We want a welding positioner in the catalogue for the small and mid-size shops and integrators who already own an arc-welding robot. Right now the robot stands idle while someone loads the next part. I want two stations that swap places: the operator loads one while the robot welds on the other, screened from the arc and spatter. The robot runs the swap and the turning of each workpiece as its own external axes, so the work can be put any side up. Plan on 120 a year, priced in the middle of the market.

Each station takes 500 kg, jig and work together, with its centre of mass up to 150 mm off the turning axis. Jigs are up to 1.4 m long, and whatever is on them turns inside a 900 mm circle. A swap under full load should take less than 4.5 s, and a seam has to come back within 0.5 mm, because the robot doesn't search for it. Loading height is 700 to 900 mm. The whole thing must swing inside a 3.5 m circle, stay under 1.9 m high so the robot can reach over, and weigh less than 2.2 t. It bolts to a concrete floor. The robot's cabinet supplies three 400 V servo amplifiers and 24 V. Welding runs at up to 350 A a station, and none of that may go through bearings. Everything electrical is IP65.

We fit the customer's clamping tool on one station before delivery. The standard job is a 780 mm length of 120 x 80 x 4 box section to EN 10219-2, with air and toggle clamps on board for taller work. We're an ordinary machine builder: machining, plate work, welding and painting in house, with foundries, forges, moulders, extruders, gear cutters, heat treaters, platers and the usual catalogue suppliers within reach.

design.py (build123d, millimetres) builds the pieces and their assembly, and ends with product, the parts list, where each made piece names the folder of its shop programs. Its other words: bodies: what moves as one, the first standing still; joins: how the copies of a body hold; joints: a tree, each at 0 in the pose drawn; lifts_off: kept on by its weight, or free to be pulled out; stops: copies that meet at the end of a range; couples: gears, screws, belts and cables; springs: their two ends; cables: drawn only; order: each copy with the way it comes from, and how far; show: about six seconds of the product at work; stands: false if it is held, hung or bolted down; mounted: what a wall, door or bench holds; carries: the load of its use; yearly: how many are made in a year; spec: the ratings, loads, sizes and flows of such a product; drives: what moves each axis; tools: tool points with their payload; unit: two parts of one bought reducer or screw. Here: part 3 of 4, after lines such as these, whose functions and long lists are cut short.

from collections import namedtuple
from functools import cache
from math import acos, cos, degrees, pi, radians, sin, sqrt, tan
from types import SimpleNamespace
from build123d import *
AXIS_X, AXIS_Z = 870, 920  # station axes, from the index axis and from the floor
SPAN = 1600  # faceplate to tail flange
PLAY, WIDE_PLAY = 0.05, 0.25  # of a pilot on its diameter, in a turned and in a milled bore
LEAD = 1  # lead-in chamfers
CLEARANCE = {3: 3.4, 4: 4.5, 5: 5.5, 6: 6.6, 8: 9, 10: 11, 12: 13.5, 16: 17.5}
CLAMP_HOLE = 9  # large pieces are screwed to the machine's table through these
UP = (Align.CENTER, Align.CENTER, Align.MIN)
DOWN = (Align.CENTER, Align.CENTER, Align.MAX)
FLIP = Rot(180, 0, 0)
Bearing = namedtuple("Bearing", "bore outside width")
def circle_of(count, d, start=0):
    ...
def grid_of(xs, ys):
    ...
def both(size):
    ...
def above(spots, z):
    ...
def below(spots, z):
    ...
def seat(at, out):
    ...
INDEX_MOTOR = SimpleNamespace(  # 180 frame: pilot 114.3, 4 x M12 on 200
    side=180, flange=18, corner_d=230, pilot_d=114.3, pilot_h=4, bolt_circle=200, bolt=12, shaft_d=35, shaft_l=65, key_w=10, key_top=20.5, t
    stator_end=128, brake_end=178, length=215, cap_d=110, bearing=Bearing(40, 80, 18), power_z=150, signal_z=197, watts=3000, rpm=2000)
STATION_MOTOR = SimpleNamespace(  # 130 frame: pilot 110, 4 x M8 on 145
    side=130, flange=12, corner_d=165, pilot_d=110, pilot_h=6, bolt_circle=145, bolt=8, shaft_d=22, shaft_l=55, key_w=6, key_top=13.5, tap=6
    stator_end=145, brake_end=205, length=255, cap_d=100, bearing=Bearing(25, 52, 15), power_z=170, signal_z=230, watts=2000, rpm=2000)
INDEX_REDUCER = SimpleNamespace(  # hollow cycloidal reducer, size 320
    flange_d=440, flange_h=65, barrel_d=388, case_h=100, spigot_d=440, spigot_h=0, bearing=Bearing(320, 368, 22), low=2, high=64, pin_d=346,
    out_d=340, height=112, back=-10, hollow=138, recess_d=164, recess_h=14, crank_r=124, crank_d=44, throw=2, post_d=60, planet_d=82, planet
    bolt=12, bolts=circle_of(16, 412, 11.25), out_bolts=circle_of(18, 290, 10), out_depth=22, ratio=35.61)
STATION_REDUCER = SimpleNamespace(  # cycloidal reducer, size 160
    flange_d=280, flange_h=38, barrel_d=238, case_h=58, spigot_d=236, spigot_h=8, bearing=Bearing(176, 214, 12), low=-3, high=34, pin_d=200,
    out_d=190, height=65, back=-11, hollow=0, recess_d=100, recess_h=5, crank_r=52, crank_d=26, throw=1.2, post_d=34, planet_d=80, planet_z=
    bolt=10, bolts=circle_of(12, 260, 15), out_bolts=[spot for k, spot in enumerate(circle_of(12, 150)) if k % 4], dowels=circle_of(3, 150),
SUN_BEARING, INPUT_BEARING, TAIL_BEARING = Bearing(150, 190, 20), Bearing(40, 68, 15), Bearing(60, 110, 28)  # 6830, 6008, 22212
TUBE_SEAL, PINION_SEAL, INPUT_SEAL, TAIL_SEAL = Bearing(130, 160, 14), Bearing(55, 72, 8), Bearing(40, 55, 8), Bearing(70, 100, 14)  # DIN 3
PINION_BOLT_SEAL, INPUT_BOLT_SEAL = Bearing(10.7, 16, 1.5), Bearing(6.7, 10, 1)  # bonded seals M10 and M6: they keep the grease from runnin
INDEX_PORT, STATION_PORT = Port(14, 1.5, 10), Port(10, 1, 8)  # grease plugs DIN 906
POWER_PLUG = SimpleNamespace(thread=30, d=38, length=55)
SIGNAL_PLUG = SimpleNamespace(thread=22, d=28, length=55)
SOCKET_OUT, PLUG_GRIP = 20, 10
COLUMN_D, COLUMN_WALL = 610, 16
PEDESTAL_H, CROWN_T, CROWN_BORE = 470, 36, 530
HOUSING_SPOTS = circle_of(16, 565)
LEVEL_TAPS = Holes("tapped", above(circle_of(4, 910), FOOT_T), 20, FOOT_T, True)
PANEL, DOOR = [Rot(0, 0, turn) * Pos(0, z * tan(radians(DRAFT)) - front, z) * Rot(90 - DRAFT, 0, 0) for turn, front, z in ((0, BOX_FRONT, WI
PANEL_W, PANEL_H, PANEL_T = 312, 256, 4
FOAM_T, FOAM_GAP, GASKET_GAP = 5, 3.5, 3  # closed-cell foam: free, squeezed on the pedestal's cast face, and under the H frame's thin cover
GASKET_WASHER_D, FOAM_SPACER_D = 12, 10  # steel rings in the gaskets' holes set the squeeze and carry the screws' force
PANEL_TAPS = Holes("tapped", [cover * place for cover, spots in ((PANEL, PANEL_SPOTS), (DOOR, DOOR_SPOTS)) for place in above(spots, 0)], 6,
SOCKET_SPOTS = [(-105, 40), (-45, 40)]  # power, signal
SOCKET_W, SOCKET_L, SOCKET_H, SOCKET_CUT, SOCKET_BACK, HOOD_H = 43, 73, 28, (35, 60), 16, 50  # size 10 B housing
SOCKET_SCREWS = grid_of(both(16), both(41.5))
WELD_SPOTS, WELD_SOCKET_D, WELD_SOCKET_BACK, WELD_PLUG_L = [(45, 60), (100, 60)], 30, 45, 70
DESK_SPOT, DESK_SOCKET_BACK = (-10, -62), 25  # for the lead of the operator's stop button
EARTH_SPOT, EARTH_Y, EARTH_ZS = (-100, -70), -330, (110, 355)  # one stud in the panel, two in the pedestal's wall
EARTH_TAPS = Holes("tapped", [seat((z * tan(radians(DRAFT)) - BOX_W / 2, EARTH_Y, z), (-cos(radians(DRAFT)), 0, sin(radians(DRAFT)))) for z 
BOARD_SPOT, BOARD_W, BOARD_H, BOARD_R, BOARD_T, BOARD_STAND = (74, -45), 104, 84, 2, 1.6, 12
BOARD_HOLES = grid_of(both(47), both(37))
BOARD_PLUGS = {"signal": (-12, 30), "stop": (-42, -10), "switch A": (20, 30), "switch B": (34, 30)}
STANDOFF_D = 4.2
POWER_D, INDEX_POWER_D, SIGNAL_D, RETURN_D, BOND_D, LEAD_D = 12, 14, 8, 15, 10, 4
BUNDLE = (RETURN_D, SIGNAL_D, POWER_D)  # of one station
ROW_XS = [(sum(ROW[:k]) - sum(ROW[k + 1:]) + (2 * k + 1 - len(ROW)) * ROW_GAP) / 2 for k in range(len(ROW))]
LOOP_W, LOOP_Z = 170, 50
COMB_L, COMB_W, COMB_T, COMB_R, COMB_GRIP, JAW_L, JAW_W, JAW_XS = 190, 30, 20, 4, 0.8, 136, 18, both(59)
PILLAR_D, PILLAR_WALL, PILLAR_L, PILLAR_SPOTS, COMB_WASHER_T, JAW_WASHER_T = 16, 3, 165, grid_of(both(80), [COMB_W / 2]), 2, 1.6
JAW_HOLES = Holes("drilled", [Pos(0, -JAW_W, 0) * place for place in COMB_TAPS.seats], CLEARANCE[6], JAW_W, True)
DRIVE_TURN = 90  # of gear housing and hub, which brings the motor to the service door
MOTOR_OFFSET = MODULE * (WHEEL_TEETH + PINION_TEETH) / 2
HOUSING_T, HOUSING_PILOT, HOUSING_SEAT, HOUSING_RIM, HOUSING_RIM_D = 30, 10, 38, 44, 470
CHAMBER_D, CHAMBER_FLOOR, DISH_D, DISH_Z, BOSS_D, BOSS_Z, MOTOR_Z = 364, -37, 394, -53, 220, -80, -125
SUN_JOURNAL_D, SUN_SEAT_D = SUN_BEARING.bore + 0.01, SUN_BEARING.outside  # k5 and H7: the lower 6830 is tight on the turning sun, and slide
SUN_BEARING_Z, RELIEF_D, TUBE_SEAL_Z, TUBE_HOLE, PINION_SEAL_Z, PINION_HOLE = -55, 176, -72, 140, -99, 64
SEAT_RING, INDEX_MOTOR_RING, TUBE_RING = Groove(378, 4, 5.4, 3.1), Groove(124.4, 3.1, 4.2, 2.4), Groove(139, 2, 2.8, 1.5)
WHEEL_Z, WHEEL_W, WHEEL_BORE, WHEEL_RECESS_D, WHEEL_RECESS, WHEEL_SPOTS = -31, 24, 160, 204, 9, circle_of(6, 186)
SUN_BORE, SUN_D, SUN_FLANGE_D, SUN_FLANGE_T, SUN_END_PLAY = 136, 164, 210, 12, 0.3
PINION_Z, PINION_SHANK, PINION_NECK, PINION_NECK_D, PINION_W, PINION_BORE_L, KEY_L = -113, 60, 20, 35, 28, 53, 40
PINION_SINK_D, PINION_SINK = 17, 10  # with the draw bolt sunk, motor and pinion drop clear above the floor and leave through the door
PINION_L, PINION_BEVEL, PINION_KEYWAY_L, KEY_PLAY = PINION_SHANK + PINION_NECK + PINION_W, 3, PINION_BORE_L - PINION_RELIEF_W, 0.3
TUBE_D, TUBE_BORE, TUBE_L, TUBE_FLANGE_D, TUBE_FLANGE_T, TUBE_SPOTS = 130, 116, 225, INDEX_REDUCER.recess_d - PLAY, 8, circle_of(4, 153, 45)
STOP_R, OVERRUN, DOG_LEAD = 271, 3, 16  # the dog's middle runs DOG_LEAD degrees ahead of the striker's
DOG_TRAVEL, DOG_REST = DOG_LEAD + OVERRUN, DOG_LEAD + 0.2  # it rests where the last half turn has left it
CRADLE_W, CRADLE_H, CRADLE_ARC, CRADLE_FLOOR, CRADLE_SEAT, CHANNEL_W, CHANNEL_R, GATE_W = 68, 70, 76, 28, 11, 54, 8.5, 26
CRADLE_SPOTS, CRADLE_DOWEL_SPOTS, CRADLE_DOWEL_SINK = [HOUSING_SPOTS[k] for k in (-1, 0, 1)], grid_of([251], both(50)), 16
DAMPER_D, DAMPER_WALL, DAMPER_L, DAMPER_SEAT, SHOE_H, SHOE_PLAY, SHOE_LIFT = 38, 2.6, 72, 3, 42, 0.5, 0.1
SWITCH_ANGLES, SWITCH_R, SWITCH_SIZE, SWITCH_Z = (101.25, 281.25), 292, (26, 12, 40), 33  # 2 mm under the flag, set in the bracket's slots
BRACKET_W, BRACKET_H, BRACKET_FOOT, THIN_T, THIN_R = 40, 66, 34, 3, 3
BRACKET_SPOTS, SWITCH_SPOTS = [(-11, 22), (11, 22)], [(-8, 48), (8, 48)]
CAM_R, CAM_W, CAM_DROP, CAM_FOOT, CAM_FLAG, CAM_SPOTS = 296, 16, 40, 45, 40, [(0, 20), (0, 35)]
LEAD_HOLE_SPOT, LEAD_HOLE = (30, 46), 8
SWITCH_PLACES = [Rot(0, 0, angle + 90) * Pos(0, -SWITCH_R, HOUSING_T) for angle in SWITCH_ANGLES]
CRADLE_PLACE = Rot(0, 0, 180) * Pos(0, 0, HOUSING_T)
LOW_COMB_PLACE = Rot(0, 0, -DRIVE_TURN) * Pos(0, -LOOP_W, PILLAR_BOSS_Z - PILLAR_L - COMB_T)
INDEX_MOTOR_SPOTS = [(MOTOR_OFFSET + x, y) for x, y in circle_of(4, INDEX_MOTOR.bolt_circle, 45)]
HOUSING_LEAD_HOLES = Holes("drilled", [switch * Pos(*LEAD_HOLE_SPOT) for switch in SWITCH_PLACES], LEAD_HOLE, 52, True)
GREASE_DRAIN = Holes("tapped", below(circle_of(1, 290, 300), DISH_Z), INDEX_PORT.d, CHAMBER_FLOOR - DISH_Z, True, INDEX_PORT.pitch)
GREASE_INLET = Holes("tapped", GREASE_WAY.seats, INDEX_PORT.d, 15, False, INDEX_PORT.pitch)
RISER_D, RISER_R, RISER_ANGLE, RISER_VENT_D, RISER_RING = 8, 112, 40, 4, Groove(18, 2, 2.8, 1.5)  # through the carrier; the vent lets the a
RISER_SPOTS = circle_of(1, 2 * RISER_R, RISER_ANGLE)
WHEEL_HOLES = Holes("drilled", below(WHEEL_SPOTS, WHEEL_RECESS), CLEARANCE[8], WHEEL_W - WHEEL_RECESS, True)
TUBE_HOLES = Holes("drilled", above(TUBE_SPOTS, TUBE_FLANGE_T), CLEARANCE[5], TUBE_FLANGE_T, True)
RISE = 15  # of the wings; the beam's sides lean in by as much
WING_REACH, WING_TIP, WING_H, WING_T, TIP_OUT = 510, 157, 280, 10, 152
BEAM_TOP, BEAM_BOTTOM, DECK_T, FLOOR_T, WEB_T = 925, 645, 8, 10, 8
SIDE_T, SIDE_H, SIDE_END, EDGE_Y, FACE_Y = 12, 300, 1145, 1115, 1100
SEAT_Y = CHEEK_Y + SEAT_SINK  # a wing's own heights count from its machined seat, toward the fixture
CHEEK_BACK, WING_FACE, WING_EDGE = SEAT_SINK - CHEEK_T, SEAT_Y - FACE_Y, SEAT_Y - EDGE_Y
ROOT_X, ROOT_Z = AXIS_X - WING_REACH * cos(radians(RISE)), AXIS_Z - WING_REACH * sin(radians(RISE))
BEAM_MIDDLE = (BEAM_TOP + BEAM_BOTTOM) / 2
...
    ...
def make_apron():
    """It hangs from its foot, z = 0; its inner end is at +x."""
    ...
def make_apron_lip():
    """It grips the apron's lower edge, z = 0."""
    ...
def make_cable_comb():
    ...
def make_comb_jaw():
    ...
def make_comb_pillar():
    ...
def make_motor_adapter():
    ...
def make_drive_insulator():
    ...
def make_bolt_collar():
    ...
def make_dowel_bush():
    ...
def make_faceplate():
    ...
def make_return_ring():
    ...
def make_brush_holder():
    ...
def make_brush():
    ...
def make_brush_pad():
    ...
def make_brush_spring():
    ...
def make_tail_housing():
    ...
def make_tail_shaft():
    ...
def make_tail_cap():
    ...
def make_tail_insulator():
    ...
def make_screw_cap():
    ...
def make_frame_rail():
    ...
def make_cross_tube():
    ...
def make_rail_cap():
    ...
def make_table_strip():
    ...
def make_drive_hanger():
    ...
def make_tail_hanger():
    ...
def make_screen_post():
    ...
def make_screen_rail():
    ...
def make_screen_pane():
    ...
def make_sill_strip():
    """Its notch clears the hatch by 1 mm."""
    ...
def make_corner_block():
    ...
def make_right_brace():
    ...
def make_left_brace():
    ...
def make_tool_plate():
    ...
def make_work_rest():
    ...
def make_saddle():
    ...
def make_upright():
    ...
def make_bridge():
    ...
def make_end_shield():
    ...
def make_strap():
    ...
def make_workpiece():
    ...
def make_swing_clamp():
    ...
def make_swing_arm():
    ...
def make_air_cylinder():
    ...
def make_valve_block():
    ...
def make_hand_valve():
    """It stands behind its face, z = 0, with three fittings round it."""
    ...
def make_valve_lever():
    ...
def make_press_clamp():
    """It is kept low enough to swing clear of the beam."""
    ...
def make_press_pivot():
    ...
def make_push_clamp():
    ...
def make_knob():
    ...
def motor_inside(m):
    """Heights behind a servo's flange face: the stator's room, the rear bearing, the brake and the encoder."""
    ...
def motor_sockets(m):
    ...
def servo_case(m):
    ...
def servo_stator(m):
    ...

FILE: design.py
def servo_rotor(m):
    i, journal = motor_inside(m), m.bearing.bore - PLAY
    with BuildPart() as rotor:
        revolve(half_section((0, m.shaft_l), (m.shaft_d, m.shaft_l, LEAD), (m.shaft_d, m.pilot_h), (journal, m.pilot_h), (journal, i.front - PLAY), (journal + 8, i.front - PLAY),
                             (journal + 8, i.front - 20), (i.rotor_d, i.front - 20), (i.rotor_d, i.rear + 20), (journal + 8, i.rear + 20), (journal + 8, i.rear + PLAY), (journal, i.rear + PLAY),
                             (journal, i.disc + 3), (i.bore - 24, i.disc + 3), (i.bore - 24, i.disc - 3), (journal, i.disc - 3), (journal, i.encoder + 2), (10, i.encoder + 2),
                             (10, i.encoder - 12), (44, i.encoder - 12), (44, i.encoder - 14), (0, i.encoder - 14)), Axis.Z)
        with Locations((0, 0, m.shaft_l - 5)):
            Box(m.key_top, m.key_w, KEY_L, align=(Align.MIN, Align.CENTER, Align.MAX))
        cut_round(m.tap, m.shaft_l - 25, m.shaft_l)
    return rotor.part


def servo_brake(m):
    i = motor_inside(m)
    with BuildPart() as brake:
        add_round(i.bore - 8, i.disc - 9, -m.stator_end)
        cut_round(m.bearing.outside + 2, i.disc - 9, -m.stator_end)
        cut_round(i.bore - 20, i.disc - 3.2, i.disc + 3.2)
    return brake.part


def servo_encoder(m):
    with BuildPart() as encoder:
        add_round(60, -m.brake_end - 30, -m.brake_end)
        cut_round(48, -m.brake_end - 17, -m.brake_end - 9)
        cut_round(11, -m.brake_end - 9, -m.brake_end)
    return encoder.part


def plain_ring(size):
    with BuildPart() as ring:
        revolve(half_section((size.bore, 0), (size.outside, 0, 0.5), (size.outside, size.width, 0.5), (size.bore, size.width)), Axis.Z)
    return ring.part


def servo_plug(plug):
    with BuildPart() as body:
        revolve(half_section((plug.thread, -PLUG_GRIP), (plug.d, -PLUG_GRIP, LEAD), (plug.d, 8, LEAD), (plug.d - 6, 8), (plug.d - 6, plug.length - 22), (plug.d - 2, plug.length - 22),
                             (plug.d - 2, plug.length - PLUG_GRIP, 2), (0, plug.length - PLUG_GRIP), (0, 0), (plug.thread, 0)), Axis.Z)
    return body.part


def reducer_case(r):
    b, low = r.bearing, -r.spigot_h
    foot = [(r.spigot_d - PLAY, low, LEAD), (r.spigot_d - PLAY, 0), (r.flange_d, 0, LEAD)] if r.spigot_h else [(r.flange_d - PLAY, 0, LEAD)]
    with BuildPart() as case:
        revolve(half_section((b.outside, low), *foot, (foot[-1][0], r.flange_h, LEAD), (r.barrel_d, r.flange_h), (r.barrel_d, r.case_h, LEAD), (b.outside, r.case_h),
                             (b.outside, r.high), (r.pin_d, r.high), (r.pin_d, r.low + b.width), (b.outside, r.low + b.width)), Axis.Z)
        cut_round(CLEARANCE[r.bolt], 0, r.flange_h, r.bolts)
    return case.part


def crank_spots(r, start=60):
    return circle_of(3, 2 * r.crank_r, start)


def disc_levels(r):
    """The two cycloidal discs: underside, thickness, and which way each stands off centre."""
    low, high = r.low + r.bearing.width + 2, r.high - 2
    thick = (high - low - 1) / 2
    return [(low, thick, 1), (high - thick, thick, -1)]


def reducer_carrier(r):
    b = r.bearing
    under, over, journal = r.low - PLAY, r.high + b.width + PLAY, b.bore - PLAY
    with BuildPart() as carrier:
        revolve(half_section((0, r.back), (r.out_d, r.back), (r.out_d, under), (journal, under), (journal, r.low + b.width + 1), (0, r.low + b.width + 1)), Axis.Z)
        add_round(r.post_d, r.low, r.high, crank_spots(r, 0))
        revolve(half_section((0, r.high - 1), (journal, r.high - 1), (journal, over), (r.out_d - PLAY, over), (r.out_d - PLAY, r.height, LEAD), (r.recess_d, r.height, LEAD),
                             (r.recess_d, r.height - r.recess_h), (0, r.height - r.recess_h)), Axis.Z)
        cut_round(r.crank_d, r.back, over - 3, crank_spots(r))
        cut_round(12, r.height - r.out_depth, r.height, r.out_bolts)
        if r.hollow:
            cut_round(r.hollow - 4, r.back, r.height)
            cut_round(RELIEF_D, r.back, r.back + SUN_BEARING.width + 3)
            cut_round(SUN_BEARING.outside, r.back, r.back + SUN_BEARING.width)
            cut_round(5, r.height - r.recess_h - 12, r.height, TUBE_SPOTS)
            cut_round(12, r.height - 15, r.height, [INDEX_DOWEL_SPOT])
            revolve(groove_section(TUBE_RING, r.height - r.recess_h, -1), Axis.Z, mode=Mode.SUBTRACT)
            cut_round(RISER_D, r.back, r.height, RISER_SPOTS)
            with Locations(Rot(0, 0, RISER_ANGLE) * Pos(RISER_R, 0, 0)):
                add(revolve(groove_section(RISER_RING, r.height, -1), Axis.Z, mode=Mode.PRIVATE), mode=Mode.SUBTRACT)
                with Locations((0, 0, over)):
                    Cylinder(RISER_VENT_D / 2, r.out_d / 2, rotation=(0, 90, 0), align=UP, mode=Mode.SUBTRACT)
        else:
            cut_round(30, r.back, r.high)
            cut_round(DRIVE_DOWEL_D, r.height - DRIVE_DOWEL_SINK, r.height, r.dowels)
    return carrier.part


def reducer_disc(r):
    thick = disc_levels(r)[0][1]
    with BuildPart() as disc:
        add_round(r.pin_d - 2 * r.throw - 0.6, 0, thick)
        cut_round((r.hollow or 24) + 4 * r.throw, 0, thick)
        cut_round(r.crank_d + 4 * r.throw, 0, thick, crank_spots(r))
        cut_round(r.post_d + 4 * r.throw + 1, 0, thick, crank_spots(r, 0))
        if r.hollow:
            cut_round(RISER_D + 4 * r.throw, 0, thick, RISER_SPOTS)
    return disc.part


def reducer_crank(r):
    with BuildPart() as crank:
        add_round(r.crank_d, r.planet_z, r.high + r.bearing.width - 4)
        add_round(r.planet_d, r.planet_z, r.planet_z + r.planet_w)
        for low, thick, way in disc_levels(r):
            add_round(r.crank_d + 4 * r.throw, low, low + thick, [(way * r.throw, 0)])
    return crank.part


def lip_seal(size):
    lip, wall = size.bore, 2.5
    with BuildPart() as seal:
        revolve(half_section((lip + 2, 0), (size.outside, 0), (size.outside, size.width, 0.5), (size.outside - 2 * wall, size.width), (size.outside - 2 * wall, wall),
                             (lip + 2 * wall + 1, wall), (lip + 2 * wall + 1, size.width - 1), (lip + 2, size.width - 1), (lip - 0.4, size.width - 2.5), (lip + 2, size.width - 4)), Axis.Z)
    return seal.part


def reducer_seal(r):
    return lip_seal(Bearing(r.out_d, r.bearing.outside, r.case_h - r.high - r.bearing.width - 2))


def bearing_ring(size, inner):
    step, gap = (size.outside - size.bore) / 4, 0 if inner else PLAY
    race, ridge, edge = size.bore + 1.6 * step + (0 if inner else 0.8 * step), size.outside - step + gap, size.width / 4 - gap / 2
    seat_d = size.bore if inner else size.outside
    with BuildPart() as ring:
        revolve(half_section((seat_d, 0, 0.5), (race, 0), (race, edge), (ridge, edge), (ridge, size.width - edge), (race, size.width - edge), (race, size.width), (seat_d, size.width, 0.5)), Axis.Z)
    return ring.part


def make_sun_gear():
    r, b, flange = INDEX_REDUCER, SUN_BEARING, WHEEL_Z + WHEEL_W
    shoulder = HOUSING_SEAT + r.back
    with BuildPart() as sun:
        revolve(half_section((SUN_BORE, SUN_BEARING_Z), (SUN_JOURNAL_D, SUN_BEARING_Z, LEAD), (SUN_JOURNAL_D, SUN_BEARING_Z + b.width), (WHEEL_BORE - 0.02, SUN_BEARING_Z + b.width, LEAD), (WHEEL_BORE - 0.02, flange),
                             (SUN_FLANGE_D, flange), (SUN_FLANGE_D, flange + SUN_FLANGE_T), (SUN_D, flange + SUN_FLANGE_T), (SUN_D, shoulder - SUN_END_PLAY), (b.bore, shoulder - SUN_END_PLAY),
                             (b.bore, shoulder + b.width, LEAD), (SUN_BORE, shoulder + b.width)), Axis.Z)
        cut_round(8, flange, flange + SUN_FLANGE_T, WHEEL_SPOTS)
    return sun.part


def make_input_gear():
    m, shaft_end = STATION_MOTOR, ADAPTER_END + STATION_MOTOR.shaft_l
    with BuildPart() as gear:
        revolve(half_section((m.shaft_d, INPUT_START, LEAD), (INPUT_BEARING.bore, INPUT_START), (INPUT_BEARING.bore, INPUT_SLEEVE_END, 2), (INPUT_PINION_D, INPUT_SLEEVE_END),
                             (INPUT_PINION_D, INPUT_END, LEAD), (CLEARANCE[m.tap], INPUT_END), (CLEARANCE[m.tap], shaft_end), (m.shaft_d, shaft_end)), Axis.Z)
        with Locations((0, 0, INPUT_START)):
            Box(m.key_top + KEY_PLAY, m.key_w, shaft_end - INPUT_START - 3, align=(Align.MIN, Align.CENTER, Align.MIN), mode=Mode.SUBTRACT)
    return gear.part


def make_circlip():
    with BuildPart() as clip:
        add_round(CIRCLIP_D, 0, CIRCLIP_T)
        cut_round(CIRCLIP_D - 11, 0, CIRCLIP_T)
        Box(CIRCLIP_D, 10, CIRCLIP_T, align=(Align.MIN, Align.CENTER, Align.MIN), mode=Mode.SUBTRACT)
    return clip.part


def make_locknut():
    with BuildPart() as nut:
        revolve(half_section((TAIL_BEARING.bore, 0), (LOCKNUT_D, 0), (LOCKNUT_D, LOCKNUT_T - 3), (LOCKNUT_D - 7, LOCKNUT_T), (TAIL_BEARING.bore, LOCKNUT_T)), Axis.Z)
        with PolarLocations(LOCKNUT_D / 2, 4):
            Box(6, 7, LOCKNUT_T, align=UP, mode=Mode.SUBTRACT)
    return nut.part


def o_ring(groove):
    with BuildPart() as ring:
        Torus((groove.bore + groove.cord) / 2, groove.cord / 2)
    return ring.part


def make_conduit():
    top = CONDUIT_RISE + CONDUIT_R
    with BuildPart() as conduit:
        with BuildLine(Plane.XZ) as path:
            FilletPolyline((0, 0), (0, top), (CONDUIT_R + CONDUIT_RUN, top), radius=CONDUIT_R)
        with BuildSketch():
            Circle(CONDUIT_D / 2)
            Circle(CONDUIT_BORE / 2, mode=Mode.SUBTRACT)
        sweep(path=path.line)
        with BuildSketch():
            RegularPolygon(29, 6, major_radius=False)
        extrude(amount=12)
        add_round(CONDUIT_THREAD, -12, 30)
        cut_round(CONDUIT_BORE, -12, 30)
    return conduit.part


def hex_nut(d, flats, height):
    with BuildPart() as nut:
        with BuildSketch():
            RegularPolygon(flats / 2, 6, major_radius=False)
            Circle(d / 2, mode=Mode.SUBTRACT)
        extrude(amount=height)
    return nut.part


def make_grommet():
    room, lip = CABLE_HOLE - 2 * GROMMET_LIP, CABLE_HOLE + GROMMET_LIP
    with BuildPart() as grommet:
        revolve(half_section((0, -3), (lip, -3, 1), (lip, 0), (CABLE_HOLE, 0), (CABLE_HOLE, SIDE_T), (lip, SIDE_T), (lip, SIDE_T + 3, 1), (room, SIDE_T + 3, 1), (room, 1), (0, 1)), Axis.Z)
        for place, d in zip(GROMMET_SPOTS, BUNDLE):
            cut_round(d, -3, 1, [place])
    return grommet.part


def stopper(hole, bore=0, length=10):
    """A plug for a hole, or with a bore a grommet or bush."""
    with BuildPart() as plug:
        revolve(half_section((bore, -length), (hole, -length, 0.5), (hole, 0), (hole + 5, 0), (hole + 5, 2, 0.5), (bore, 2)), Axis.Z)
    return plug.part


def make_lug():
    with BuildPart() as lug:
        with BuildSketch():
            Circle(11)
            Rectangle(22, BARREL_D - 4, align=(Align.MIN, Align.CENTER))
            Circle(5.25, mode=Mode.SUBTRACT)
        extrude(amount=LUG_T)
        with Locations((18, 0, BARREL_Z)):
            Cylinder(BARREL_D / 2, LUG_L - 18, rotation=(0, 90, 0), align=UP)
    return lug.part


def make_switch():
    with BuildPart() as switch:
        with Locations((0, 0, SWITCH_Z)):
            Box(*SWITCH_SIZE, align=(Align.CENTER, Align.MAX, Align.MIN))
        with Locations(*[(x, 0, z) for x, z in SWITCH_SPOTS]):
            Cylinder(2, SWITCH_SIZE[1], rotation=(90, 0, 0), align=UP, mode=Mode.SUBTRACT)
    return switch.part


def make_socket():
    with BuildPart() as socket:
        with BuildSketch():
            RectangleRounded(SOCKET_W, SOCKET_L + 20, 4)
        extrude(amount=4)
        with BuildSketch():
            RectangleRounded(SOCKET_W, SOCKET_L, 5)
        extrude(amount=SOCKET_H)
        Box(SOCKET_CUT[0] - 2, SOCKET_CUT[1] - 3, SOCKET_BACK, align=DOWN)
        cut_round(CLEARANCE[4], 0, 4, SOCKET_SCREWS)
    return socket.part


def make_hood():
    with BuildPart() as hood:
        with BuildSketch():
            RectangleRounded(SOCKET_W, SOCKET_L, 5)
        extrude(amount=HOOD_H)
        fillet(hood.edges().group_by(Axis.Z)[-1], 4)
        with Locations((0, -SOCKET_L / 2, HOOD_H / 2)):
            Cylinder(15, 24, rotation=(90, 0, 0), align=UP)
    return hood.part


def make_weld_socket():
    with BuildPart() as socket:
        revolve(half_section((0, -WELD_SOCKET_BACK), (18, -WELD_SOCKET_BACK), (18, -20), (WELD_SOCKET_D, -20), (WELD_SOCKET_D, 0), (42, 0), (42, 12, 2), (0, 12)), Axis.Z)
    return socket.part


def make_weld_plug():
    with BuildPart() as plug:
        revolve(half_section((0, 12), (34, 12), (34, 40), (22, WELD_PLUG_L), (0, WELD_PLUG_L)), Axis.Z)
    return plug.part


def make_desk_socket():
    d = SIGNAL_PLUG.thread
    with BuildPart() as socket:
        revolve(half_section((0, -DESK_SOCKET_BACK), (d - 1, -DESK_SOCKET_BACK), (d - 1, -14), (d, -14), (d, 0), (30, 0), (30, 4), (d, 4), (d, SOCKET_OUT), (0, SOCKET_OUT)), Axis.Z)
    return socket.part


# ================================================================ standard parts
CAP_HEADS = {4: (7, 3), 5: (8.5, 4), 6: (10, 5), 8: (13, 6), 10: (16, 8), 12: (18, 10), 16: (24, 14)}  # head, key
BUTTON_HEADS = {3: (5.7, 1.65, 2), 4: (7.6, 2.2, 2.5), 6: (10.5, 3.3, 4), 8: (14, 4.4, 5)}  # head, height, key


def cut_key(key, top, depth):
    with BuildSketch(Plane.XY.offset(top)) as socket:
        RegularPolygon(key / 2, 6, major_radius=False)
    extrude(socket.sketch, amount=-depth, mode=Mode.SUBTRACT)


@cache
def cap_screw(d, length, low_head=None):
    (head, key), height = CAP_HEADS[d], low_head or d
    with BuildPart() as screw:
        revolve(half_section((0, -length), (d, -length, 0.5), (d, 0), (head, 0), (head, height, d / 10), (0, height)), Axis.Z)
        cut_key(key - 2 * bool(low_head), height, 0.55 * height)
    return screw.part


@cache
def button_screw(d, length):
    head, height, key = BUTTON_HEADS[d]
    with BuildPart() as screw:
        with BuildSketch(Plane.XZ):
            with BuildLine():
                Polyline((0.65 * key, height), (0, height), (0, -length), (d / 2, -length), (d / 2, 0), (head / 2, 0), (head / 2, 0.15 * height))
                RadiusArc((head / 2, 0.15 * height), (0.65 * key, height), -0.55 * head)
            make_face()
        revolve(axis=Axis.Z)
        cut_key(key, height, 0.6 * height)
    return screw.part


@cache
def set_screw(d, length):
    with BuildPart() as screw:
        revolve(half_section((0, -length), (d, -length, 0.6), (d, 0), (0, 0)), Axis.Z)
        cut_key(d / 2, 0, 0.39 * length)
    return screw.part


@cache
def pull_dowel(size=DOWEL_D, length=DOWEL_L):
    d = size + DOWEL_GRIP
    with BuildPart() as pin:
        revolve(half_section((0, 0), (d, 0, d / 10), (d, length, d / 10), (0, length)), Axis.Z)
        cut_round(size / 2, length - size, length)
    return pin.part


@cache
def sleeve(bore, outside, height):
    with BuildPart() as ring:
        add_round(outside, 0, height)
        cut_round(bore, 0, height)
    return ring.part


# ================================================================ where things stand
def wing_at(side, end):
    """On the station axis: x runs out along the wing, z toward the fixture."""
    return Plane(origin=(side * AXIS_X, end * SEAT_Y, AXIS_Z), x_dir=(side * cos(radians(RISE)), 0, sin(radians(RISE))), z_dir=(0, -end, 0)).location


def spindle_at(side, end):
    """The same place, level: y is up."""
    return Plane(origin=(side * AXIS_X, end * SEAT_Y, AXIS_Z), x_dir=(end, 0, 0), z_dir=(0, -end, 0)).location


def up(z):
    return Pos(0, 0, z)


HALVES = [Rot(0, 0, 0), Rot(0, 0, 180)]  # station B is station A turned half round
STAND_UP = Rot(90, 0, 0)
HOUSING, HUB = [up(z) * Rot(0, 0, DRIVE_TURN) for z in (PEDESTAL_H, BEAM_BOTTOM - HUB_T)]
REDUCER = HOUSING * up(HOUSING_SEAT)
INDEX_SHAFT = HOUSING * Pos(MOTOR_OFFSET, 0, MOTOR_Z)
INDEX_SERVO = INDEX_SHAFT * Rot(0, 0, 90)
PINION_BOLT_SEAT = INDEX_SHAFT * up(PINION_Z - MOTOR_Z + PINION_L - PINION_SINK)
TUBE = REDUCER * up(INDEX_REDUCER.height - INDEX_REDUCER.recess_h)
CRADLE = HOUSING * CRADLE_PLACE
DOG = CRADLE * Rot(0, 0, DOG_REST) * up(CRADLE_FLOOR + SHOE_LIFT + SHOE_H / 2)
COMBS = [HOUSING * LOW_COMB_PLACE, HUB * TOP_COMB_PLACE]
COMB_FACES = [place for comb, side in zip(COMBS, (below(PILLAR_SPOTS, 0), above(PILLAR_SPOTS, COMB_T))) for place in [comb * spot for spot in side]]
BOND = HUB * HUB_BOND_TAP.seats[0]
INDEX_PORTS = [HOUSING * GREASE_DRAIN.seats[0], HOUSING * GREASE_INLET.seats[0], HUB * GREASE_OUTLET.seats[0]]
SWITCHES = [HOUSING * place for place in SWITCH_PLACES]
PANEL_FACE = PANEL * up(FOAM_GAP + PANEL_T)
DESK = PANEL_FACE * Pos(*DESK_SPOT)
EARTHS = [PANEL_FACE * Pos(*EARTH_SPOT), *EARTH_TAPS.seats]
EARTH_BACKS = [place * up(-wall) * FLIP for place, wall in zip(EARTHS, (PANEL_T, COLUMN_WALL, COLUMN_WALL))]
BOARD = PANEL_FACE * Pos(*BOARD_SPOT, -BOARD_STAND) * Rot(0, 180, 0)
DRIVES, TAILS = [wing_at(1, -1), wing_at(-1, 1)], [wing_at(1, 1), wing_at(-1, -1)]
WINGS = DRIVES + TAILS
SPINDLES, TAIL_SPINDLES = [spindle_at(1, -1), spindle_at(-1, 1)], [spindle_at(1, 1), spindle_at(-1, -1)]
SERVOS = [wing * up(ADAPTER_END) * Rot(0, 0, -MOTOR_TURN) for wing in DRIVES]
SIDES = [half * Plane(origin=(ROOT_X, 0, ROOT_Z), x_dir=(0, 1, 0), z_dir=(-cos(radians(RISE)), 0, -sin(radians(RISE)))).location for half in HALVES]
ENDS = [half * Pos(0, -FACE_Y, BEAM_MIDDLE) * STAND_UP for half in HALVES]
DUCTS = [half * Pos(0, -DUCT_MOUTH, BEAM_MIDDLE) * STAND_UP for half in HALVES]
WINDOWS = [wing * Pos(COVER_X, 0, WING_FACE) * FLIP for wing in WINGS]
CONDUITS = [wing * Pos(*CONDUIT_SPOT, WING_FACE - COVER_T) * FLIP * Rot(0, 0, CONDUIT_TURN) for wing in DRIVES]
BRUSHES = [wing * place for wing in DRIVES for place in above(BRUSH_SPOTS, 0)]  # inner, outer
BRUSH_LUGS = [BRUSHES[2 * k + n] * up(LUG_Z - layer * LUG_T) * Rot(0, 0, turn) * FLIP for k in (0, 1) for n, layer, turn in zip((0, 0, 1), (0, 1, 0), LUG_TURNS)]
TABLES = [half * Pos(AXIS_X, 0, AXIS_Z) for half in HALVES]
RAIL_MIDDLE = RAIL_TOP - RAIL_H / 2
BLOCKS = [half * Pos(0, -POST_Y, BEAM_TOP) * way for half in HALVES for way in (Pos(), up(SCREEN_H) * Rot(0, 180, 0))]
SCREEN_RAILS = [up(BEAM_TOP + RAIL_Z) * STAND_UP * Rot(0, 0, -90), up(BEAM_TOP + SCREEN_H - RAIL_Z) * STAND_UP * Rot(0, 0, 90)]
BRACES = [half * Pos(0, -POST_Y - THIN_T / 2, BEAM_TOP) for half in HALVES]
SILL = Plane(origin=(PROFILE / 2, 0, BEAM_TOP + SILL_GAP), x_dir=(0, 1, 0), z_dir=(1, 0, 0)).location
TOOL = TABLES[0] * up(TABLE_Z + TOOL_T)
RESTS = [TOOL * Pos(WORK_X, y, 0) for y in STRAP_YS]
WORK_LUGS = [RESTS[0] * REST_TAPS[1].seats[0] * Rot(0, 0, 180), SPINDLES[0] * up(FACEPLATE_Z) * WORK_LEAD_TAP.seats[0]]
LUG_BACKS = [lug * up(LUG_T) for lug in [*BRUSH_LUGS[1:3], *BRUSH_LUGS[4:], *WORK_LUGS]]
SHELF = TOOL * BRIDGE_PLACE * up(BRIDGE_H)
PRESS, PUSH = SHELF * Pos(*SHELF_SPOTS["press"]), SHELF * Pos(*SHELF_SPOTS["push"])


def servo_bearings(m):
    return [up(motor_inside(m).front), up(-m.stator_end)]


def main_bearings(r):
    return [up(r.low), up(r.high)]


def discs(r):
    return [Pos(way * r.throw, 0, low) for low, thick, way in disc_levels(r)]


def in_groove(groove, face, way):
    return up(face + way * groove.depth / 2)


def copies(piece, *levels):
    """The piece at every combination of the places, the first level outermost."""
    places = [Pos()]
    for level in levels:
        places = [place * step for place in places for step in (level if isinstance(level, list) else [level])]
    return [place * piece for place in places]


if __name__ == "__main__":
    cover_screw, gasket_washer, collar_screw = button_screw(6, 12), sleeve(6.4, GASKET_WASHER_D, GASKET_GAP), cap_screw(12, 40, LOW_HEAD_H)
    drive_collars = [spindle * place for spindle in SPINDLES for place in above(STATION_REDUCER.out_bolts, FACEPLATE_Z + COLLAR_LAND)]
    tail_collars = [spindle * place for spindle in TAIL_SPINDLES for place in above(SHAFT_SPOTS, MOUNT_Z + COLLAR_LAND)]
    assembly = Compound(children=[
        Pos() * make_pedestal(),  # Pedestal-1
        *copies(set_screw(20, 30), LEVEL_TAPS.seats),  # Levelling screw
        PANEL * up((FOAM_GAP - FOAM_T) / 2) * make_panel_gasket(),  # Panel gasket-1
        *copies(sleeve(6.4, FOAM_SPACER_D, FOAM_GAP), PANEL_TAPS.seats),  # Panel spacer
        PANEL * up(FOAM_GAP) * make_connector_panel(),  # Connector panel-1
        DOOR * up((FOAM_GAP - FOAM_T) / 2) * make_door_gasket(),  # Door gasket-1
        DOOR * up(FOAM_GAP) * make_service_door(),  # Service door-1
        *copies(button_screw(6, 16), PANEL_TAPS.seats, up(FOAM_GAP + PANEL_T)),  # Panel screw
        *copies(make_socket(), PANEL_FACE, above(SOCKET_SPOTS, 0)),  # Cabinet socket
        *copies(make_hood(), PANEL_FACE, above(SOCKET_SPOTS, SOCKET_H)),  # Cabinet plug
        *copies(cap_screw(4, 8), PANEL_FACE, above(SOCKET_SPOTS, 4), above(SOCKET_SCREWS, 0)),  # Socket screw
        *copies(make_weld_socket(), PANEL_FACE, above(WELD_SPOTS, 0)),  # Weld socket
        *copies(hex_nut(WELD_SOCKET_D, 38, 8), PANEL_FACE, below(WELD_SPOTS, -PANEL_T)),  # Weld socket nut
        *copies(make_weld_plug(), PANEL_FACE, above(WELD_SPOTS, 0)),  # Weld plug
        DESK * make_desk_socket(),  # Desk socket-1
        DESK * up(-PANEL_T) * FLIP * hex_nut(SIGNAL_PLUG.thread, 28, 8),  # Desk socket nut-1
        DESK * up(SOCKET_OUT) * servo_plug(SIGNAL_PLUG),  # Desk plug-1
        *copies(button_screw(6, 25), EARTHS),  # Earth stud
        *copies(sleeve(6.4, 11, 1), EARTH_BACKS + [BOND]),  # Toothed washer

        *copies(hex_nut(6, 10, 5.2), EARTH_BACKS, up(1)),  # Earth nut
        *copies(sleeve(3, STANDOFF_D, BOARD_STAND), BOARD, above(BOARD_HOLES, -BOARD_STAND)),  # Standoff
        BOARD * make_junction_board(),  # Junction board-1
        *copies(button_screw(3, 6), BOARD, above(BOARD_HOLES, BOARD_T)),  # Board screw
        HOUSING * make_gear_housing(),  # Gear housing-1
        *copies(cap_screw(16, 50), CRADLE, above([at for at in HOUSING_SPOTS if at not in CRADLE_SPOTS], 0)),  # Housing screw
        HOUSING * up(TUBE_SEAL_Z) * lip_seal(TUBE_SEAL),  # Tube seal-1
        HOUSING * up(PINION_SEAL_Z - PINION_SEAL.width) * Pos(MOTOR_OFFSET, 0) * lip_seal(PINION_SEAL),  # Pinion seal-1
        HOUSING * up(SUN_BEARING_Z) * bearing_ring(SUN_BEARING, False),  # Sun bearing outer ring-1
        HOUSING * up(SUN_BEARING_Z) * bearing_ring(SUN_BEARING, True),  # Sun bearing inner ring-1
        HOUSING * in_groove(SEAT_RING, HOUSING_SEAT, -1) * o_ring(SEAT_RING),  # Housing O-ring-1
        REDUCER * reducer_case(INDEX_REDUCER),  # Index reducer case-1
        *copies(plain_ring(INDEX_REDUCER.bearing), REDUCER, main_bearings(INDEX_REDUCER)),  # Index main bearing
        REDUCER * up(INDEX_REDUCER.case_h - 1) * FLIP * reducer_seal(INDEX_REDUCER),  # Index main seal-1
        REDUCER * reducer_carrier(INDEX_REDUCER),  # Index carrier-1
        *copies(reducer_disc(INDEX_REDUCER), REDUCER, discs(INDEX_REDUCER)),  # Index cycloid disc
        *copies(reducer_crank(INDEX_REDUCER), REDUCER, above(crank_spots(INDEX_REDUCER), 0)),  # Index crank
        REDUCER * up(INDEX_REDUCER.back) * bearing_ring(SUN_BEARING, False),  # Carrier bearing outer ring-1
        REDUCER * up(INDEX_REDUCER.back) * bearing_ring(SUN_BEARING, True),  # Carrier bearing inner ring-1
        HOUSING * make_sun_gear(),  # Sun gear-1
        *copies(cap_screw(12, 85), REDUCER, above(INDEX_REDUCER.bolts, INDEX_REDUCER.flange_h)),  # Index reducer screw
        HOUSING * up(WHEEL_Z) * make_centre_wheel(),  # Centre wheel-1
        *copies(cap_screw(8, 25), HOUSING * up(WHEEL_Z), WHEEL_HOLES.seats),  # Wheel screw
        TUBE * in_groove(TUBE_RING, 0, -1) * o_ring(TUBE_RING),  # Tube O-ring-1
        TUBE * make_cable_tube(),  # Cable tube-1
        *copies(cap_screw(5, 16), TUBE, TUBE_HOLES.seats),  # Tube screw
        INDEX_SERVO * servo_case(INDEX_MOTOR),  # Index motor-1
        INDEX_SERVO * servo_stator(INDEX_MOTOR),  # Index stator-1
        INDEX_SERVO * servo_brake(INDEX_MOTOR),  # Index brake-1
        INDEX_SERVO * servo_encoder(INDEX_MOTOR),  # Index encoder-1
        *copies(plain_ring(INDEX_MOTOR.bearing), INDEX_SERVO, servo_bearings(INDEX_MOTOR)),  # Index motor bearing
        INDEX_SHAFT * servo_rotor(INDEX_MOTOR),  # Index rotor-1
        INDEX_SHAFT * up(PINION_Z - MOTOR_Z) * make_index_pinion(),  # Index pinion-1
        PINION_BOLT_SEAT * sleeve(*PINION_BOLT_SEAL),  # Pinion bolt seal-1
        PINION_BOLT_SEAT * up(PINION_BOLT_SEAL.width) * cap_screw(10, 65),  # Pinion draw bolt-1
        INDEX_SHAFT * in_groove(INDEX_MOTOR_RING, 0, 1) * o_ring(INDEX_MOTOR_RING),  # Index motor O-ring-1
        *copies(cap_screw(12, 35), HOUSING, below(INDEX_MOTOR_SPOTS, MOTOR_Z - INDEX_MOTOR.flange)),  # Index motor screw
        *copies(set_screw(INDEX_PORT.d, INDEX_PORT.length), INDEX_PORTS, up(-1)),  # Index grease plug
        REDUCER * Pos(*RISER_SPOTS[0]) * in_groove(RISER_RING, INDEX_REDUCER.height, -1) * o_ring(RISER_RING),  # Riser O-ring-1
        CRADLE * make_stop_cradle(),  # Stop cradle-1
        *copies(cap_screw(16, 60), CRADLE, above(CRADLE_SPOTS, CRADLE_SEAT)),  # Cradle screw
        *copies(pull_dowel(), CRADLE, above(CRADLE_DOWEL_SPOTS, -CRADLE_DOWEL_SINK)),  # Cradle dowel
        DOG * Pos(STOP_R, DAMPER_L / 2, 0) * STAND_UP * sleeve(DAMPER_D - 2 * DAMPER_WALL, DAMPER_D, DAMPER_L),  # Buffer-1
        *copies(make_stop_dog(), DOG, [Pos(), FLIP]),  # Stop dog
        *copies(make_switch_bracket(), SWITCHES),  # Switch bracket
        *copies(cap_screw(6, 12), SWITCHES, above(BRACKET_SPOTS, THIN_T)),  # Bracket screw
        *copies(make_switch(), SWITCHES),  # Station switch
        *copies(button_screw(4, 12), SWITCHES, [seat((x, THIN_T, z), (0, 1, 0)) for x, z in SWITCH_SPOTS]),  # Switch screw
        *copies(stopper(LEAD_HOLE, LEAD_D), HOUSING, HOUSING_LEAD_HOLES.seats),  # Lead grommet
        HUB * make_hub(),  # Hub-1
        *copies(cap_screw(12, 45), HUB, above(INDEX_REDUCER.out_bolts, HUB_T)),  # Hub screw
        HUB * Pos(*INDEX_DOWEL_SPOT, HUB_T - DOWEL_L) * pull_dowel(),  # Hub dowel-1
        HUB * STRIKER_PLACE * make_striker(),  # Striker-1
        BOND * up(1) * button_screw(6, 12),  # Bond screw-1
        HUB * CAM_PLACE * make_switch_cam(),  # Switch cam-1
        *copies(cap_screw(6, 12), HUB * CAM_PLACE, above(CAM_SPOTS, THIN_T)),  # Cam screw
        *copies(make_skirt(), HALVES, up(SKIRT_TOP)),  # Skirt
        *copies(cover_screw, HUB, HUB_SKIRT_TAPS.seats, up(SKIRT_T)),  # Skirt screw
        *copies(make_cable_comb(), COMBS),  # Cable comb
        *copies(make_comb_jaw(), COMBS),  # Comb jaw
        *copies(sleeve(6.4, 12, JAW_WASHER_T), COMBS, JAW_HOLES.seats),  # Jaw washer
        *copies(cap_screw(6, 40), COMBS, JAW_HOLES.seats, up(JAW_WASHER_T)),  # Jaw screw
        *copies(make_comb_pillar(), COMB_FACES, up(-COMB_T - PILLAR_L)),  # Comb pillar
        *copies(sleeve(8.4, 24, COMB_WASHER_T), COMB_FACES),  # Comb washer
        *copies(cap_screw(8, 200), COMB_FACES, up(COMB_WASHER_T)),  # Comb screw
        up(BEAM_BOTTOM) * make_beam_floor(),  # Beam floor-1
        *copies(stopper(CLAMP_HOLE), up(BEAM_BOTTOM), FLOOR_HOLES.seats),  # Floor plug
        up(BEAM_TOP - DECK_T) * make_beam_deck(),  # Beam deck-1
        *copies(make_lifting_boss(), above(LIFT_SPOTS, BEAM_TOP - LIFT_H)),  # Lifting boss
        *copies(set_screw(20, 20), above(LIFT_SPOTS, BEAM_TOP)),  # Lifting plug
        *copies(make_beam_side(), SIDES),  # Beam side
        *copies(make_beam_end(), ENDS, up(-WEB_T)),  # Beam end
        *copies(make_diaphragm(), HALVES, [Pos(0, WEB_T / 2 - y, BEAM_MIDDLE) * STAND_UP for y in DIAPHRAGM_YS]),  # Diaphragm
        *copies(make_cable_duct(), DUCTS),  # Cable duct
        *copies(stopper(DUCT_D - 2 * DUCT_WALL, DUCT_D - 2 * DUCT_WALL - 4), DUCTS, [FLIP, up(DUCT_L)]),  # Duct bush
        *copies(make_grommet(), SIDES, Pos(-CABLE_Y, 0, 0)),  # Grommet
        *copies(make_drive_cheek(), DRIVES),  # Drive cheek
        *copies(make_tail_cheek(), TAILS),  # Tail cheek
        *copies(make_wing_flange(), WINGS, [Pos(0, y, 0) * STAND_UP for y in (WING_H / 2, WING_T - WING_H / 2)]),  # Wing flange
        *copies(make_wing_front(), WINGS, up(WING_FACE + WEB_T) * FLIP),  # Wing front
        *copies(make_drive_tip(), DRIVES, Pos(TIP_OUT - WING_T, 0, CHEEK_BACK) * Rot(0, 90, 0)),  # Drive tip
        *copies(make_tail_tip(), TAILS, Pos(TIP_OUT - WING_T, 0, CHEEK_BACK) * Rot(0, 90, 0)),  # Tail tip
        *copies(make_wing_gasket(), WINDOWS[2:], up((GASKET_GAP - FOAM_T) / 2)),  # Wing gasket
        *copies(make_motor_cover(), WINDOWS[:2]),  # Motor cover
        *copies(make_wing_cover(), WINDOWS[2:], up(GASKET_GAP)),  # Wing cover
        *copies(cover_screw, WINDOWS[:2] + [window * up(GASKET_GAP) for window in WINDOWS[2:]], above(COVER_SPOTS, COVER_T)),  # Cover screw
        *copies(gasket_washer, WINDOWS[2:], above(COVER_SPOTS, 0)),  # Cover washer
        *copies(gasket_washer, ENDS, above(END_COVER_SPOTS, 0)),  # End cover washer
        *copies(gasket_washer, above(HATCH_SPOTS, BEAM_TOP)),  # Hatch washer
        *copies(stopper(CLAMP_HOLE), TAILS, CHEEK_HOLES.seats),  # Cheek plug
        *copies(make_end_gasket(), ENDS, up((GASKET_GAP - FOAM_T) / 2)),  # End gasket
        *copies(make_end_cover(), ENDS, up(GASKET_GAP)),  # End cover
        *copies(cover_screw, ENDS, above(END_COVER_SPOTS, GASKET_GAP + COVER_T)),  # End cover screw
        up(BEAM_TOP + (GASKET_GAP - FOAM_T) / 2) * make_hatch_gasket(),  # Hatch gasket-1
        up(BEAM_TOP + GASKET_GAP) * make_hatch(),  # Hatch-1
        *copies(cover_screw, above(HATCH_SPOTS, BEAM_TOP + GASKET_GAP + HATCH_T)),  # Hatch screw
        *copies(make_conduit(), CONDUITS),  # Conduit
        *copies(hex_nut(CONDUIT_THREAD, 58, 6), CONDUITS, up(-COVER_T) * FLIP),  # Conduit nut
        *copies(make_motor_adapter(), DRIVES),  # Motor adapter
        *copies(set_screw(STATION_PORT.d, STATION_PORT.length), DRIVES, below(ADAPTER_PORT_SPOTS, -ADAPTER_PILOT_L)),  # Station grease plug
        *copies(lip_seal(INPUT_SEAL), DRIVES, up(ADAPTER_SEAL_Z)),  # Input seal
        *copies(bearing_ring(INPUT_BEARING, False), DRIVES, up(ADAPTER_BEARING_Z)),  # Input bearing outer ring
        *copies(bearing_ring(INPUT_BEARING, True), DRIVES, up(ADAPTER_BEARING_Z)),  # Input bearing inner ring
        *copies(make_circlip(), DRIVES, up(ADAPTER_BEARING_Z + INPUT_BEARING.width + PLAY)),  # Circlip
        *copies(o_ring(ADAPTER_RING), DRIVES, in_groove(ADAPTER_RING, ADAPTER_T, -1)),  # Adapter O-ring
        *copies(reducer_case(STATION_REDUCER), DRIVES, up(ADAPTER_T)),  # Station reducer case
        *copies(plain_ring(STATION_REDUCER.bearing), DRIVES, up(ADAPTER_T), main_bearings(STATION_REDUCER)),  # Station main bearing
        *copies(reducer_seal(STATION_REDUCER), DRIVES, up(ADAPTER_T + STATION_REDUCER.case_h - 1) * FLIP),  # Station main seal
        *copies(reducer_carrier(STATION_REDUCER), SPINDLES, up(ADAPTER_T)),  # Station carrier
        *copies(reducer_disc(STATION_REDUCER), SPINDLES, up(ADAPTER_T), discs(STATION_REDUCER)),  # Station cycloid disc
        *copies(reducer_crank(STATION_REDUCER), SPINDLES, above(crank_spots(STATION_REDUCER), ADAPTER_T)),  # Station crank
        *copies(cap_screw(10, 70), DRIVES, above(STATION_REDUCER.bolts, ADAPTER_T + STATION_REDUCER.flange_h)),  # Station reducer screw
        *copies(servo_case(STATION_MOTOR), SERVOS),  # Station motor
        *copies(servo_stator(STATION_MOTOR), SERVOS),  # Station stator
        *copies(servo_brake(STATION_MOTOR), SERVOS),  # Station brake
        *copies(servo_encoder(STATION_MOTOR), SERVOS),  # Station encoder
        *copies(plain_ring(STATION_MOTOR.bearing), SERVOS, servo_bearings(STATION_MOTOR)),  # Station motor bearing
        *copies(servo_rotor(STATION_MOTOR), DRIVES, up(ADAPTER_END)),  # Station rotor
        *copies(make_input_gear(), DRIVES),  # Input gear
        *copies(sleeve(*INPUT_BOLT_SEAL), DRIVES, up(INPUT_END)),  # Input bolt seal
        *copies(cap_screw(6, 70), DRIVES, up(INPUT_END + INPUT_BOLT_SEAL.width)),  # Input draw bolt
        *copies(o_ring(STATION_MOTOR_RING), DRIVES, in_groove(STATION_MOTOR_RING, ADAPTER_END, 1)),  # Station motor O-ring
        *copies(cap_screw(8, 25), DRIVES, ADAPTER_TAPS.seats, up(STATION_MOTOR.flange)),  # Station motor screw
        *copies(servo_plug(POWER_PLUG), [servo * motor_sockets(m)[0][1] for servo, m in zip([*SERVOS, INDEX_SERVO], [STATION_MOTOR, STATION_MOTOR, INDEX_MOTOR])]),  # Power plug
        *copies(servo_plug(SIGNAL_PLUG), [servo * motor_sockets(m)[1][1] for servo, m in zip([*SERVOS, INDEX_SERVO], [STATION_MOTOR, STATION_MOTOR, INDEX_MOTOR])]),  # Encoder plug
        *copies(make_brush_holder(), BRUSHES),  # Brush holder
        *copies(sleeve(6.4, 18, HOLDER_WASHER_T), BRUSHES, HOLDER_HOLES.seats),  # Holder washer
        *copies(cap_screw(6, 25), BRUSHES, HOLDER_HOLES.seats, up(HOLDER_WASHER_T)),  # Holder screw
        *copies(make_brush_spring(), BRUSHES, up(HOLDER_FLOOR)),  # Brush spring
        *copies(make_brush(), BRUSHES),  # Brush
        *copies(make_brush_pad(), BRUSHES, up(PAD_Z)),  # Brush pad
        *copies(make_lug(), BRUSH_LUGS + WORK_LUGS),  # Cable lug
        *copies(sleeve(10.5, 23, WASHER_T), LUG_BACKS),  # Lug washer
        *copies(hex_nut(10, 16, NUT_T), [brush * up(LUG_Z) for brush in BRUSHES] + [back * up(WASHER_T) for back in LUG_BACKS[:4]]),  # Lug nut
        *copies(cap_screw(10, 20), LUG_BACKS[4:], up(WASHER_T)),  # Lug screw
        *copies(make_drive_insulator(), SPINDLES, up(OUTPUT_Z)),  # Drive insulator
        *copies(make_faceplate(), SPINDLES, up(FACEPLATE_Z)),  # Faceplate
        *copies(make_dowel_bush(), SPINDLES, below(STATION_REDUCER.dowels, FACEPLATE_Z + BUSH_L)),  # Dowel bush
        *copies(pull_dowel(DRIVE_DOWEL_D), SPINDLES, above(STATION_REDUCER.dowels, OUTPUT_Z - DRIVE_DOWEL_SINK)),  # Drive dowel
        *copies(make_return_ring(), SPINDLES, up(RING_Z)),  # Return ring
        *copies(cap_screw(8, 25), SPINDLES, below(RING_SPOTS, RING_Z)),  # Ring screw
        *copies(make_bolt_collar(), drive_collars + tail_collars),  # Bolt collar
        *copies(sleeve(13, COLLAR_FLANGE_D, COLLAR_WASHER_T), drive_collars + tail_collars, up(COLLAR_FLANGE_T)),  # Collar washer
        *copies(sleeve(13, 29, COLLAR_WASHER_T), drive_collars + tail_collars, up(COLLAR_STACK - COLLAR_WASHER_T)),  # Spring washer
        *copies(collar_screw, drive_collars + tail_collars, up(COLLAR_STACK)),  # Flange screw
        *copies(make_screw_cap(), tail_collars, up(COLLAR_STACK)),  # Screw cap
        *copies(make_tail_housing(), TAILS),  # Tail housing
        *copies(cap_screw(10, 35), TAILS, above(TAIL_SPOTS, TAIL_FLANGE_T)),  # Tail housing screw
        *copies(lip_seal(TAIL_SEAL), TAILS, up(TAIL_NOSE) * FLIP),  # Tail seal
        *copies(bearing_ring(TAIL_BEARING, False), TAILS, up(TAIL_BEARING_Z)),  # Tail bearing outer ring
        *copies(bearing_ring(TAIL_BEARING, True), TAILS, up(TAIL_BEARING_Z)),  # Tail bearing inner ring
        *copies(make_tail_shaft(), TAIL_SPINDLES),  # Tail shaft
        *copies(make_locknut(), TAIL_SPINDLES, up(TAIL_BEARING_Z - LOCKNUT_T)),  # Locknut
        *copies(make_tail_cap(), TAILS, up(TAIL_BACK)),  # Tail cap
        *copies(cap_screw(6, 20), TAILS, up(TAIL_BACK), CAP_HOLES.seats),  # Tail cap screw
        *copies(make_tail_insulator(), TAIL_SPINDLES, up(SHAFT_FACE)),  # Tail insulator
        *copies(make_drive_hanger(), SPINDLES, up(MOUNT_Z)),  # Drive hanger
        *copies(make_tail_hanger(), TAIL_SPINDLES, up(MOUNT_Z)),  # Tail hanger
        *copies(sleeve(17, KEEPER_D, KEEPER_T), SPINDLES, above(KEEPER_SPOTS, MOUNT_Z + HANGER_T)),  # Keeper washer
        *copies(cap_screw(16, 45), SPINDLES, [Pos(*at, MOUNT_Z + HANGER_T + KEEPER_T * (at in KEEPER_SPOTS)) for at in HANGER_SPOTS]),  # Hanger screw
        *copies(pull_dowel(), SPINDLES, above(DOWEL_SPOTS, MOUNT_Z + HANGER_T - DOWEL_L)),  # Hanger dowel
        *copies(pull_dowel(length=SHORT_DOWEL_L), TAIL_SPINDLES, up(MOUNT_Z + HANGER_T - SHORT_DOWEL_L)),  # Tail dowel
        *copies(make_frame_rail(), TABLES, [Pos(x, 0, RAIL_MIDDLE) * STAND_UP for x in both(RAIL_X)]),  # Frame rail
        *copies(make_cross_tube(), TABLES, [Pos(0, y, RAIL_MIDDLE) * STAND_UP * Rot(0, 90, 0) for y in both(SPAN / 2 - HANGER_T - RAIL_W / 2)]),  # Cross tube
        *copies(make_rail_cap(), TABLES, [Pos(x, 0, RAIL_MIDDLE) * half * STAND_UP * up(RAIL_L / 2) for x in both(RAIL_X) for half in HALVES]),  # Rail cap
        *copies(make_table_strip(), TABLES, [Pos(x, 0, RAIL_TOP) for x in both(RAIL_X)]),  # Table strip
        *copies(make_corner_block(), BLOCKS),  # Corner block
        *copies(make_screen_post(), [Pos(0, y, BEAM_TOP + BLOCK_H) for y in (-POST_Y, POST_Y, 0)]),  # Screen post
        *copies(make_screen_rail(), SCREEN_RAILS),  # Screen rail
        *copies(make_screen_pane(), HALVES, Plane(origin=(-PANE_T / 2, -POST_Y / 2, BEAM_TOP + SCREEN_H / 2), x_dir=(0, 1, 0), z_dir=(1, 0, 0)).location),  # Screen pane
        *copies(cap_screw(8, 25), BLOCKS, BLOCK_POST_HOLES[1].seats, up(BLOCK_WALL - BLOCK_H)),  # Post screw
        *copies(cap_screw(8, 25), BLOCKS, BLOCK_RAIL_HOLES[1].seats, up(BLOCK_WALL - PROFILE)),  # Screen rail screw
        *copies(cap_screw(8, 50), SCREEN_RAILS, MULLION_HOLES[1].seats, up(-MULLION_HOLES[1].depth)),  # Mullion screw
        *copies(make_right_brace(), BRACES),  # Right brace
        *copies(make_left_brace(), BRACES),  # Left brace
        *copies(button_screw(8, 12), BLOCKS, EAR_TAPS.seats, up(THIN_T)),  # Ear screw
        *copies(button_screw(8, 12), up(BEAM_TOP - DECK_T + THIN_T), BRACE_TAPS.seats),  # Brace screw
        SILL * make_sill_strip(),  # Sill strip-1
        *copies(button_screw(6, 25), SILL, above(SILL_SPOTS, THIN_T)),  # Sill screw
        *copies(make_apron(), up(BEAM_BOTTOM), APRON_PLACES),  # Apron
        *copies(make_apron_lip(), up(BEAM_BOTTOM - APRON_DROP), APRON_PLACES, Pos(LIP_REACH / 2, THIN_T / 2, 0)),  # Apron lip
        *copies(cover_screw, up(BEAM_BOTTOM), APRON_PLACES, below(APRON_SPOTS, -THIN_T)),  # Apron screw
        TOOL * up(-TOOL_T) * make_tool_plate(),  # Tool plate-1
        *copies(cap_screw(12, 25), TOOL, above(TOOL_SPOTS, 0)),  # Tool screw
        *copies(pull_dowel(length=SHORT_DOWEL_L), TOOL, above(TOOL_DOWEL_SPOTS, -TOOL_T - STRIP_T)),  # Tool dowel
        *copies(make_work_rest(), RESTS),  # Work rest

        *copies(cap_screw(8, 25), TOOL, below(TOOL_REST_SPOTS, -TOOL_T)),  # Rest screw
        *copies(make_saddle(), TOOL, SADDLE_PLACES),  # Saddle
        TOOL * UPRIGHT_PLACE * make_upright(),  # Upright-1
        TOOL * BRIDGE_PLACE * make_bridge(),  # Bridge-1
        TOOL * SHIELD_PLACE * make_end_shield(),  # End shield-1
        *copies(make_swing_clamp(), TOOL, SWING_PLACES),  # Swing clamp
        *copies(make_swing_arm(), TOOL, SWING_PLACES),  # Swing arm
        *copies(sleeve(32, 52, GLAND_H), TOOL, SWING_PLACES, up(SWING_H)),  # Swing gland
        TOOL * CYLINDER_PLACE * make_air_cylinder(),  # Air cylinder-1
        TOOL * VALVE_PLACE * make_valve_block(),  # Valve block-1
        TOOL * VALVE_PLACE * VALVE_FACE * make_hand_valve(),  # Hand valve-1
        TOOL * VALVE_PLACE * VALVE_FACE * make_valve_lever(),  # Valve lever-1
        *copies(cap_screw(8, 16), TOOL, TOOL_SEATS, up(CLAMP_FOOT_T)),  # Stand screw
        PRESS * make_press_clamp(),  # Press clamp-1
        PUSH * make_push_clamp(),  # Push clamp-1
        *copies(cap_screw(8, 16), [PRESS, PUSH], above(SHELF_SCREWS, CLAMP_FOOT_T)),  # Clamp screw
        *copies(make_press_pivot(), PRESS * STAND_UP, above(PRESS_PIVOTS, PRESS_T / 2)),  # Press pivot
        *copies(make_knob(), [PRESS * Pos(80 + length, 0, z) for length, z in PRESS_LEVERS]),  # Press knob
        PUSH * PUSH_LEVER * Pos(PUSH_LEVER_L, 0, 0) * make_knob(),  # Push knob-1
        TOOL * Pos(WORK_X, WORK_START + WORK_L / 2, WORK_Z + WORK_H / 2) * STAND_UP * make_workpiece(),  # Workpiece-1
        *copies(make_strap(), [RESTS[0] * up(WORK_Z + WORK_H), RESTS[1] * up(WORK_Z + WORK_H + STRAP_T) * FLIP]),  # Strap
        *copies(cap_screw(12, 150), RESTS, above(grid_of(STRAP_XS, [0]), WORK_Z + WORK_H + STRAP_T)),  # Strap screw
    ])


# ================================================================ cables
def spot(place, x=0, y=0, z=0):
    return (place * Pos(x, y, z)).position


def listed(vector):
    return [round(v, 3) for v in vector]


def run(body, corners, radius):
    """Points and directions along straight runs with round bends; a corner may be (point, its own radius)."""
    radii = [c[1] if len(c) == 2 else radius for c in [c if isinstance(c, tuple) else tuple(c) for c in corners]]
    points = [Vector(c[0] if isinstance(c, tuple) and len(c) == 2 else c) for c in corners]
    ways = [(b - a).normalized() for a, b in zip(points, points[1:])]
    stations = [(points[0], ways[0])]
    for corner, r, before, after in zip(points[1:], radii[1:], ways, ways[1:]):
        reach = max(r * tan(radians(before.get_angle(after)) / 2), 2)
        stations += [(corner - before * reach, before), (corner + after * reach, after)]
    return [[body, listed(point), listed(way)] for point, way in [*stations, (points[-1], ways[-1])]]


def cable(d, finish, *runs):
    return {"d": d, "finish": finish, "through": [point for part in runs for point in part]}


def plug_tail(servo, m, which, beyond=0):
    plug, mouth = motor_sockets(m)[which]
    return spot(servo * mouth, z=plug.length - PLUG_GRIP + beyond)


def behind_socket(which, x, y, depth=0):
    return spot(PANEL_FACE, SOCKET_SPOTS[which][0] + x, SOCKET_SPOTS[which][1] + y, -SOCKET_BACK - depth)


def over_board(plug, height):
    return spot(BOARD, *BOARD_PLUGS[plug], BOARD_T + height)


def twist_loop(d, finish, seat_index, before, after):
    """A cable from the fixed side down through the lower comb, round the loop, up the tube and through the upper comb."""
    x, bend = ROW_XS[seat_index], LOOP_W / 2 - 1
    fixed = [*before, (x, -LOOP_W, Vector(before[-1]).Z), ((x, -LOOP_W, LOOP_Z), bend), ((x, 0, LOOP_Z), bend), (x, 0, LOOP_Z + LOOP_W / 2)]
    return cable(d, finish, run("base", fixed, 3.6 * d), run("frame", [spot(COMBS[1], x), *after], 3.6 * d))


def from_lug(lug, beyond=0):
    return spot(lug, LUG_L + beyond, 0, BARREL_Z)
